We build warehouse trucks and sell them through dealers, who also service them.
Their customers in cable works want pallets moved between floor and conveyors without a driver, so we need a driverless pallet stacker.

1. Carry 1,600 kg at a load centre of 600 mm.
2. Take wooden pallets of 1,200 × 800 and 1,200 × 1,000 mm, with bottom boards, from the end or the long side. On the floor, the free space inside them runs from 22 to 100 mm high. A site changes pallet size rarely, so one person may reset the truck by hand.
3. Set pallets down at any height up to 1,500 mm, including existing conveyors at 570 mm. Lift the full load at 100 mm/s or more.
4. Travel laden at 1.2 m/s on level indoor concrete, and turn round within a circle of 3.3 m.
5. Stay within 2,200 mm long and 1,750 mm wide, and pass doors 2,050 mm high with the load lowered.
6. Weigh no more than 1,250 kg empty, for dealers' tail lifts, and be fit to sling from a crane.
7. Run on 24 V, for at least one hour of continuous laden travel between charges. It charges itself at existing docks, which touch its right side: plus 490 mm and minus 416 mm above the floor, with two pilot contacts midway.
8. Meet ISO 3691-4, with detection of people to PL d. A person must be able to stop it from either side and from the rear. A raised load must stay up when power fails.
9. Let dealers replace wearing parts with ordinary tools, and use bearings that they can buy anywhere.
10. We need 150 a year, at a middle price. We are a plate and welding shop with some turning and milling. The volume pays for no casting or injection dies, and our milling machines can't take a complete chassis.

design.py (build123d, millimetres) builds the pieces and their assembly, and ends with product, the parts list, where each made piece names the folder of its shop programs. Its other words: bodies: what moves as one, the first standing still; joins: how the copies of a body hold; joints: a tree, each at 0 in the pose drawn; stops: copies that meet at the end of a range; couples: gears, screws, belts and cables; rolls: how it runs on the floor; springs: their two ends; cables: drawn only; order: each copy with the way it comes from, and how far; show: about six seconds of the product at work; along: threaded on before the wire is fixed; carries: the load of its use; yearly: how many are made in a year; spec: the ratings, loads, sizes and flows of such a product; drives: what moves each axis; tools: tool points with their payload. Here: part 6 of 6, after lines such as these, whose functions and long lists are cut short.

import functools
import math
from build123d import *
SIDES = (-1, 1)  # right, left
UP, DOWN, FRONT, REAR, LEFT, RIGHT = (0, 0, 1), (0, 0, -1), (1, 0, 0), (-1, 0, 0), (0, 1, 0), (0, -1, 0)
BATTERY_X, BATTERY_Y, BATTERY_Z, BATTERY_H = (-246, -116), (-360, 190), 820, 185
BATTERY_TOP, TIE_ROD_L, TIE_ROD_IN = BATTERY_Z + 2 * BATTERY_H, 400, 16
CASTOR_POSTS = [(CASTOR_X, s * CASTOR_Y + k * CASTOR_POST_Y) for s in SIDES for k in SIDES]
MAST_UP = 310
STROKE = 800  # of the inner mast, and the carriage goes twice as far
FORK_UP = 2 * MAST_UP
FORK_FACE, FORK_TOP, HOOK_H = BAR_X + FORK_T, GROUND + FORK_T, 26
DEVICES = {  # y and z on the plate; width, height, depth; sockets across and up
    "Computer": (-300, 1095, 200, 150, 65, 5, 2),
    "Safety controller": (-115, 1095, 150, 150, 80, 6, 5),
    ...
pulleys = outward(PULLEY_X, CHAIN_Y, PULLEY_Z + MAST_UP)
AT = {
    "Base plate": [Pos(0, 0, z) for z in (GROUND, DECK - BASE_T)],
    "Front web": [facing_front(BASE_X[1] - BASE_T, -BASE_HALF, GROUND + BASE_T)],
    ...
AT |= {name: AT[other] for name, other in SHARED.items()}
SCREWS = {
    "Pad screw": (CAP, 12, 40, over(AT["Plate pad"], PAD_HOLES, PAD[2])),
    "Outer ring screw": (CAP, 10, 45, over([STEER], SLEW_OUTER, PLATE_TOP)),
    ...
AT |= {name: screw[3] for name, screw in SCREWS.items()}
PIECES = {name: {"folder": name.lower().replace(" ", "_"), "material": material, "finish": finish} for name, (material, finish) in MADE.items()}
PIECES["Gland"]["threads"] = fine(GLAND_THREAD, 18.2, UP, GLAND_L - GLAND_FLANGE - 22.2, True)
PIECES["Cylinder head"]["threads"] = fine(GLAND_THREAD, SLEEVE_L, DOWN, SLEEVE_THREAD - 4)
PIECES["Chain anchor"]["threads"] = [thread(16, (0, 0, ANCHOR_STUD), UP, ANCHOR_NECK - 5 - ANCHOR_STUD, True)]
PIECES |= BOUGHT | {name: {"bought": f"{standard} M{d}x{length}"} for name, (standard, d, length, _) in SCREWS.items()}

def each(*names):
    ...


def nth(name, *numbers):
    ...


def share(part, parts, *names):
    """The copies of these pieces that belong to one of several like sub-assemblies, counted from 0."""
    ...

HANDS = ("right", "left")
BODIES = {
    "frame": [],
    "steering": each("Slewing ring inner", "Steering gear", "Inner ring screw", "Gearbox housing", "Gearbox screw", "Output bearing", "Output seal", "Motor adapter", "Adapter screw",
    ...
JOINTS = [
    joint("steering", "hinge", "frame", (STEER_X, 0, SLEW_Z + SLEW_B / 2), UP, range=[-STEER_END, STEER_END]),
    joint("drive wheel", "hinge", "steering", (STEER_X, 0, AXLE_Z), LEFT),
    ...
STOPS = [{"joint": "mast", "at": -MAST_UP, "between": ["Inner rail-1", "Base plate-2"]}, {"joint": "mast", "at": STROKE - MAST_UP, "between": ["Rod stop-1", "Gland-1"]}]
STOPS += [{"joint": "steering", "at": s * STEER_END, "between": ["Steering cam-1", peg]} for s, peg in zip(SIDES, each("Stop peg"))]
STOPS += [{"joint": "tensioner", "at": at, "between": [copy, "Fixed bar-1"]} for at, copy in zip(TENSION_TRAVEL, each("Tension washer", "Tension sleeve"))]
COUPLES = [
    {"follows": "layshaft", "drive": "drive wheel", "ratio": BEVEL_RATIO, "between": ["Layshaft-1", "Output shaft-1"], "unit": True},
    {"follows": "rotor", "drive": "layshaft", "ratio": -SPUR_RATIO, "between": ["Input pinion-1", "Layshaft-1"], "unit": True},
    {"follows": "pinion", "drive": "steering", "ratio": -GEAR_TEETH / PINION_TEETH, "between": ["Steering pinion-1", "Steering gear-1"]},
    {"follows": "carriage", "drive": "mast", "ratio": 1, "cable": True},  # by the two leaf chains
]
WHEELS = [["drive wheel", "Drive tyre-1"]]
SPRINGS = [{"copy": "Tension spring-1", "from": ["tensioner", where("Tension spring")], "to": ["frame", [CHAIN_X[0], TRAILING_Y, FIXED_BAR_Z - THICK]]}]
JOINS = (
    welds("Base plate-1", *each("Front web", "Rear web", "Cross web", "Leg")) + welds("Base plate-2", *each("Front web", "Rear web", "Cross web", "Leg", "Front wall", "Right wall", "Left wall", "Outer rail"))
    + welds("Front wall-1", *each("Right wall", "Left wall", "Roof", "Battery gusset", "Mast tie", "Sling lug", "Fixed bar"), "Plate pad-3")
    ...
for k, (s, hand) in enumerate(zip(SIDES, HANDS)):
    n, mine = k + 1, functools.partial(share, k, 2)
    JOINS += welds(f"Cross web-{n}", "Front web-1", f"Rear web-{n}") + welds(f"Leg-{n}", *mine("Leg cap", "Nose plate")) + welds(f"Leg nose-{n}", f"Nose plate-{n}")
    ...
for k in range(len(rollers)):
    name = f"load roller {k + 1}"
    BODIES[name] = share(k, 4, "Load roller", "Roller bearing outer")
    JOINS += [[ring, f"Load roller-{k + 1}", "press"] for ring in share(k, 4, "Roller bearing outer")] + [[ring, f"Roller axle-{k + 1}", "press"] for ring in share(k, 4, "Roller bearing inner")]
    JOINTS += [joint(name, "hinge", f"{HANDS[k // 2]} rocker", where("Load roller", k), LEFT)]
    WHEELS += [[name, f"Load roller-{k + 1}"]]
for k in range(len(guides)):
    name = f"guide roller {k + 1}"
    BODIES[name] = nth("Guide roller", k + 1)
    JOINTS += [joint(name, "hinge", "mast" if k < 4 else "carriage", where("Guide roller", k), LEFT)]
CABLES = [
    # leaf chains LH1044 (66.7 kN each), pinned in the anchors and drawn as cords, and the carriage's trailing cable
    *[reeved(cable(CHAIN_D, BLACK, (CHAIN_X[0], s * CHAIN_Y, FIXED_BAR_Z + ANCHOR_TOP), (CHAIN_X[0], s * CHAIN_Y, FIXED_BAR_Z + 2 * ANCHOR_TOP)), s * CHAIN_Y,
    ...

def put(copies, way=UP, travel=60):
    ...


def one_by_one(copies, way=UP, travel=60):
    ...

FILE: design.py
def screw_in(*names, only=None):
    """Each screw along its own axis; those that share a direction go in one step."""
    steps = []
    for name in names:
        ways = {}
        for copy, place in zip(each(name), AT[name]):
            if only is None or copy in only:
                ways.setdefault(tuple(round(v, 4) + 0 for v in Plane(place).z_dir), []).append(copy)
        steps += [step for way, copies in ways.items() for step in put(copies, way, SCREWS[name][2] + 4)]
    return steps


def along_axis(copies, travel, sign=1, together=()):
    """Each copy comes along its own Z, with the other parts of its unit."""
    steps = []
    for copy in copies:
        name, k = copy.rsplit("-", 1)
        steps += put([copy] + [f"{other}-{k}" for other in together], Plane(AT[name][int(k) - 1]).z_dir * sign, travel)
    return steps


def group(name, steps, way, travel):
    return [{"group": name, "steps": steps}] + put(f"@{name}", way, travel)


def roller_steps(k):
    first, second = share(k, 4, "Roller bearing inner")
    bearing = lambda ring: along_axis([ring], 30, together=["Roller bearing outer"])
    return put(f"Load roller-{k + 1}") + bearing(first) + put(f"Roller axle-{k + 1}", RIGHT, 100) + bearing(second) + along_axis(share(k, 4, "Roller shim"), 15)


def rocker_steps(k):
    first, second = share(k, 2, "Rocker")
    hub = put(f"Rocker hub-{k + 1}") + along_axis(share(k, 2, "Pivot bush"), 30, -1) + put(f"Grease nipple-{k + 1}", UP, 15)
    return (put(first) + group(f"hub {k + 1}", hub, RIGHT, 20) + [step for r in (2 * k, 2 * k + 1) for step in group(f"roller {r + 1}", roller_steps(r), RIGHT, 20)]
            + put(second, RIGHT, 20))


def sleeve_steps(k):
    return group(f"sleeve {k + 1}", put(f"Castor sleeve-{k + 1}") + along_axis(share(k, 4, "Castor bush"), 30), DOWN, 420)


def castor_steps(k):
    mine = functools.partial(share, k, 2)
    return (put(mine("Castor carrier")) + put(mine("Castor post")) + one_by_one(mine("Castor shim")[::-1], DOWN) + put(mine("Castor plate", "Castor fork", "Castor wheel"), DOWN)
            + screw_in("Castor screw", only=mine("Castor screw")) + put(mine("Castor spring"), UP, 260))


def cylinder_steps(k):
    mine = functools.partial(share, k, 2)
    plunger = put(mine("Rod")) + put(mine("Rod stop"), DOWN) + screw_in("Rod stop screw", only=mine("Rod stop screw"))
    gland = put(mine("Gland")) + put(mine("Rod seal")) + put(mine("Wiper")) + put(mine("Gland O-ring"), DOWN)
    return (one_by_one(mine("Cylinder foot", "Cylinder tube", "Cylinder head")) + group(f"{HANDS[k]} plunger", plunger, UP, STROKE) + group(f"{HANDS[k]} gland", gland, UP, 450))


def pulley_steps(k):
    first, second = share(k, 2, "Pulley bearing inner")
    way = Plane(pulleys[k]).z_dir
    bearing = lambda ring: along_axis([ring], 30, together=["Pulley bearing outer"])
    return put(f"Chain pulley-{k + 1}") + bearing(first) + put(f"Pulley spacer-{k + 1}", way) + bearing(second) + along_axis(nth("Pulley shim", 2 * k + 1, 2 * k + 2), 10)


def anchor_steps(*numbers):
    steps = []
    for n in numbers:
        steps += group(f"anchor {n}", put(f"Chain anchor-{n}") + put(f"Anchor pin-{n}", RIGHT, 40) + put(f"Anchor clip-{n}", Plane(AT["Anchor clip"][n - 1]).x_dir * -1, 12) + put(f"Anchor nut-{n}", DOWN, 95), UP, 80)
        steps += one_by_one(nth("Anchor nut", n + 4, n + 8), DOWN, 55) + [{"put": [f"Split pin-{n}"], "in_place": "opened"}]
    return steps


def fork_steps(k):
    mine = functools.partial(share, k, 2)
    return put(mine("Fork")) + put(mine("Tip sensor"), DOWN, 20) + screw_in("Tip sensor screw", only=mine("Tip sensor screw")) + [{"put": mine("Lead potting"), "in_place": "poured"}]


def stop_steps(n):
    return along_axis(nth("Stop disc", n), 10) + along_axis(nth("Stop body", n), 60, together=["Stop head"]) + along_axis(nth("Stop nut", n), 45)


sideways = lambda names, travel=60: put(share(0, 2, *names), RIGHT, travel) + put(share(1, 2, *names), LEFT, travel)
DRIVE_PLATE_STEPS = (
    put("Drive plate-1") + put(each("Slewing ring outer", "Slewing ring inner"), DOWN) + screw_in("Outer ring screw") + put("Steering gear-1", DOWN) + screw_in("Inner ring screw")
    + put(each("Stop peg", "Home switch")) + screw_in("Peg screw", "Home switch screw")
)
FRAME_STEPS = (
    put("Base plate-1") + put(each("Cross web")) + put(each("Front web", "Rear web")) + put("Base plate-2") + sideways(["Leg"]) + put(each("Leg cap"), REAR) + put(each("Nose plate"), FRONT) + put(each("Leg nose"), FRONT)
    + put("Front wall-1") + put(each("Battery gusset"), REAR) + put("Right wall-1", RIGHT) + put("Left wall-1", LEFT) + put(each("Plate pad")) + put(each("Panel tab"), REAR, 80) + put("Roof-1")
    + group("skirt", put("Skirt-1") + put(each("Skirt end"), FRONT) + put("Skirt deck-1") + put(each("Ledge", "Bumper carrier", "Scanner hood"), REAR, 320), REAR, 120)
    + put(each("Mast tie", "Sling lug", "Fixed bar"), FRONT) + put(each("Outer rail"), FRONT, 150) + sideways(["Cylinder seat", "Cylinder guide"])
    + group("drive plate", DRIVE_PLATE_STEPS, REAR, 430) + [{"put": each("Pad screw"), "path": [[0, 0, 110], [-450, 0, 0]]}]
    + along_axis(each("Bushing")[:-1] + each("Hose bushing") + ["Small bushing-6", "Way trim-1", "Neck bushing-1"], 15) + put("Wire end-1", UP, 15)
)
WHEEL_STEPS = (
    [step for k in (0, 1) for step in group(f"{HANDS[k]} rocker", rocker_steps(k), UP, 110)] + sideways(["Rocker pin"], 130) + put(each("Spring pin"))
    + group("steering motor", put(each("Steering motor", "Steering shaft")) + put("Key-1", Plane(AT["Key"][0]).y_dir, 12), UP, 100) + screw_in("Reducer screw")
    + put("Steering pinion-1", DOWN) + put("Pinion washer-1", DOWN) + screw_in("Pinion screw")
    + group("gearbox", put(each("Gearbox housing", "Input pinion", "Layshaft", "Output shaft", "Output bearing", "Output seal")) + put(each("Wheel centre", "Drive tyre"), RIGHT, 90) + screw_in("Wheel bolt"), DOWN, 400)
    + screw_in("Gearbox screw") + put("Motor adapter-1") + screw_in("Adapter screw")
    + group("motor", put(each("Motor housing", "Motor stator", "Motor rotor", "Motor bearing")) + put(nth("Key", 2, 3), LEFT, 12), UP, 70)
    + put("Steering cam-1", LEFT) + screw_in("Motor screw", "Cam screw")
    + put(each("Brake body", "Brake disc"), UP, 90) + put(each("Encoder body", "Encoder hub")) + screw_in("Brake screw", "Encoder screw")
    + put("Cleat bracket-1", REAR) + screw_in("Cleat bracket screw with thread lock") + put("Steered cable cleat-1") + screw_in("Steered cleat screw")
    + [step for k in range(len(CASTOR_POSTS)) for step in sleeve_steps(k)]
    + [step for k in (0, 1) for step in group(f"{HANDS[k]} castor", castor_steps(k), DOWN, 440)] + put(each("Post washer")) + screw_in("Rebound screw")
)
CARRIAGE_STEPS = (
    put("Moving bar-1") + sideways(["Cheek"]) + put(each("Upper fork bar", "Lower fork bar"), FRONT) + along_axis(nth("Guide stub", 5, 6, 7, 8), 20, together=["Guide roller"])
    + anchor_steps(3, 4) + put("Cable gland-2") + put("Junction box-1") + screw_in("Junction screw") + put("Height sensor-1", DOWN) + screw_in("Mast sensor screw", only=nth("Mast sensor screw", 1, 2))
    + put("Sensor plate-1", FRONT) + screw_in("Sensor plate screw") + put("Photocell-1", FRONT) + along_axis(nth("Panel nut", 2, 3), 30)
)
# The lugs are welded to the top plate, and drilled and reamed in line from its two ends, before the rails go on and stand in the drill's way.
CROSSHEAD_STEPS = put("Top plate-1") + put(each("Pulley lug"), DOWN) + put("Cable keeper-1", DOWN)
INNER_MAST_STEPS = (
    put("Lower tie-1") + sideways(["Inner rail"]) + group("crosshead", CROSSHEAD_STEPS, UP, 120)
    + along_axis(nth("Guide stub", 1, 2, 3, 4), 20, together=["Guide roller"])
    + [step for k in (0, 1) for step in group(f"{HANDS[k]} pulley", pulley_steps(k), DOWN, 100)] + along_axis(each("Long pulley pin", "Pulley pin"), 110, -1) + screw_in("Pulley pin screw")
    + [{"put": [copy], "path": [[0, -34, 0], [-150, 0, 0]]} for copy in ("Pulley shim-5", "Cable sheave-1")] + along_axis(each("Circlip"), 10) + group("carriage", CARRIAGE_STEPS, DOWN, 760)
)
MAST_STEPS = (
    along_axis(nth("Ball washer", 1, 2), 20, together=["Cone washer"]) + [step for k in (0, 1) for step in group(f"{HANDS[k]} cylinder", cylinder_steps(k), UP, 1000)]
    + put(nth("End cushion", 1, 2), DOWN) + put(each("Foot washer"), DOWN) + screw_in("Foot screw") + along_axis(nth("Ball washer", 3, 4), 70, -1, together=["Cone washer"])
    + [{"put": [copy], "path": [[-15, 0, 0], [0, s * 120, 0]]} for copy, s in zip(each("Burst valve"), SIDES)] + put(each("Bleed plug"), FRONT, 15)
    + anchor_steps(1, 2) + group("tensioner", put("Tension sleeve-1") + put("Tension spring-1", UP, 140), DOWN, 60) + put("Tension washer-1") + put("Cable gland-1")
    + put("Top switch-1") + screw_in("Mast sensor screw", only=nth("Mast sensor screw", 3, 4))
    + group("inner mast", INNER_MAST_STEPS, UP, 950) + put(nth("End cushion", 3, 4)) + put(each("Rod washer")) + screw_in("Rod screw")
    + put(each("Pump block", "Pump motor", "Tank"), REAR, 350) + screw_in("Pack screw")
)
POST_STEPS = (
    put("Post foot-1") + put("Post-1") + put("Head tray-1") + put(each("Weld nut"), DOWN, 10) + put("Console floor-1", REAR) + put("Console hood-1", REAR) + put(each("Console back"), FRONT) + along_axis(each("Bushing")[-1:] + nth("Small bushing", 4, 5), 15)
    + put(each("Console spacer"), REAR) + group("console face", put("Console face-1") + put(each("Push button", "Key switch"), REAR) + put(each("Button nut"), FRONT), REAR, 60)
    + put(each("Screen case", "Screen glass"), REAR) + screw_in("Screen screw") + put(each("Hatch"), REAR) + screw_in("Hatch screw")
    + put("Way trim-2", UP, 15) + put("Projector bracket-3", REAR) + screw_in("Head bracket screw") + put(each("Lock nut"), FRONT, 15)
    + put("Navigation scanner-1", RIGHT, 240) + put("Head window-1", REAR) + screw_in("Window screw")
    + group("lid", put("Head lid-1") + along_axis(each("Lamp base"), 30, together=["Lamp lens"]) + along_axis(each("Lamp nut"), 20) + put("Antenna-1") + put("Panel nut-1", DOWN, 20), UP, 150) + screw_in("Lid screw")
)
CONTACT_STEPS = (
    put("Neck flange-1") + put("Neck-1", RIGHT) + put("Contact case-1", RIGHT) + put(each("Contact end"), RIGHT, 80) + put("Neck bushing-2", RIGHT, 15)
    + group("contacts", put("Insulator-1") + put(each("Charging strip", "Pilot contact"), RIGHT) + put(each("Contact washer", "Contact boss"), LEFT) + screw_in("Contact screw")
            + put(each("Cable lug"), LEFT) + put(each("Lug washer"), LEFT) + screw_in("Lug screw"), RIGHT, 30) + screw_in("Insulator screw")
)
PLATE_STEPS = put("Electrical plate-1") + put(each(*DEVICES, "Board spacer", "Cable cleat"), REAR) + screw_in("Device screw", "Cleat screw") + put("Output board-1", REAR) + screw_in("Board screw")
BODY_STEPS = (
    group("contact block", CONTACT_STEPS, RIGHT, 60) + screw_in("Neck screw") + put("Speaker-1", LEFT) + screw_in("Speaker screw")
    + put(each("Tie rod"), UP, 30) + put(each("Isolator", "Charge socket"), LEFT) + screw_in("Wall unit screw") + group("plate", PLATE_STEPS, REAR, 120) + screw_in("Plate screw")
    + group("post", POST_STEPS, UP, 60) + screw_in("Post screw")
    + [{"put": [copy], "path": [[0, 0, TIE_ROD_L - 10 - k * BATTERY_H], [-60, 0, 0], [0, 0, 60], [-350, 0, 0]]} for k, copy in enumerate(each("Battery"))] + put(each("Battery nut"), UP, 20)
    + put("Projector bracket-1", RIGHT) + put("Projector bracket-2", LEFT) + screw_in("Projector bracket screw") + along_axis(nth("Small bushing", 1, 2, 3), 15)
    + along_axis(each("Projector"), 80, together=["Projector lens"]) + screw_in("Projector screw")
    + [step for n, way in ((1, RIGHT), (2, LEFT)) for step in group(f"stop {n}", put(f"Stop bracket-{n}") + stop_steps(n), way, 30)] + screw_in("Stop bracket screw")
    + put(each("Heel scanner")) + screw_in("Heel scanner screw") + put("Rear scanner-1", REAR, 80) + screw_in("Rear scanner screw")
    + put("Bumper rail-1", REAR, 340) + screw_in("Bumper screw") + put("Bumper-1", REAR, 340)
    + [step for k, way in enumerate((RIGHT, LEFT)) for step in group(f"{HANDS[k]} fork", fork_steps(k), way, 130)] + put(each("Lock body", "Lock pin"))
    + sideways(["Side bar"]) + screw_in("Side bar screw")
    + group("cover", put("Cover-1") + along_axis(["Light strip-1"], 20, -1) + stop_steps(3), REAR, 420) + along_axis(each("Cover sleeve"), 15) + screw_in("Cover screw")
)

PAYLOAD, LOAD_CENTRE = 1600, 600
product = {
    "name": "Driverless wide-leg pallet stacker",
    "yearly": 150,
    "pieces": PIECES,
    "bodies": BODIES,
    "joins": JOINS,
    "joints": JOINTS,
    "stops": STOPS,
    "couples": COUPLES,
    "springs": SPRINGS,
    "rolls": {"along": FRONT, "wheels": WHEELS, "driven_by": "drive wheel"},
    "drives": [
        {"joint": "drive wheel", "by": ["Motor stator-1", "Motor rotor-1"], "rated": 108, "peak": 300, "speed": 706, "brake": True},
        {"joint": "steering", "by": ["Steering motor-1", "Steering shaft-1"], "rated": 216, "peak": 540, "speed": 90},
        {"joint": "mast", "by": ["Cylinder tube-1", "Rod-1"], "rated": 40200, "peak": 46500, "speed": 65, "brake": True},
    ],
    "tools": [{"on": "Upper fork bar-1", "at": [FORK_FACE + LOAD_CENTRE, 0, FORK_TOP + FORK_UP], "payload_kg": PAYLOAD}],
    "cables": CABLES,
    "order": FRAME_STEPS + WHEEL_STEPS + MAST_STEPS + BODY_STEPS,
    "show": [
        {"move": {"mast": -MAST_UP}, "seconds": 1.2},
        {"move": {"drive wheel": 360}, "seconds": 1.2},
        {"move": {"mast": STROKE - MAST_UP}, "seconds": 1.8},
        {"move": {"drive wheel": 0}, "seconds": 1.2},
        {"move": {"steering": 90}, "seconds": 0.6},
        {"move": {"steering": 0, "mast": 0}, "seconds": 1},
    ],
    "carries": [{"on": each("Fork"), "newtons": round(9.81 * PAYLOAD)}],
    "spec": {"grams": 1050000, "volts": 24},
}
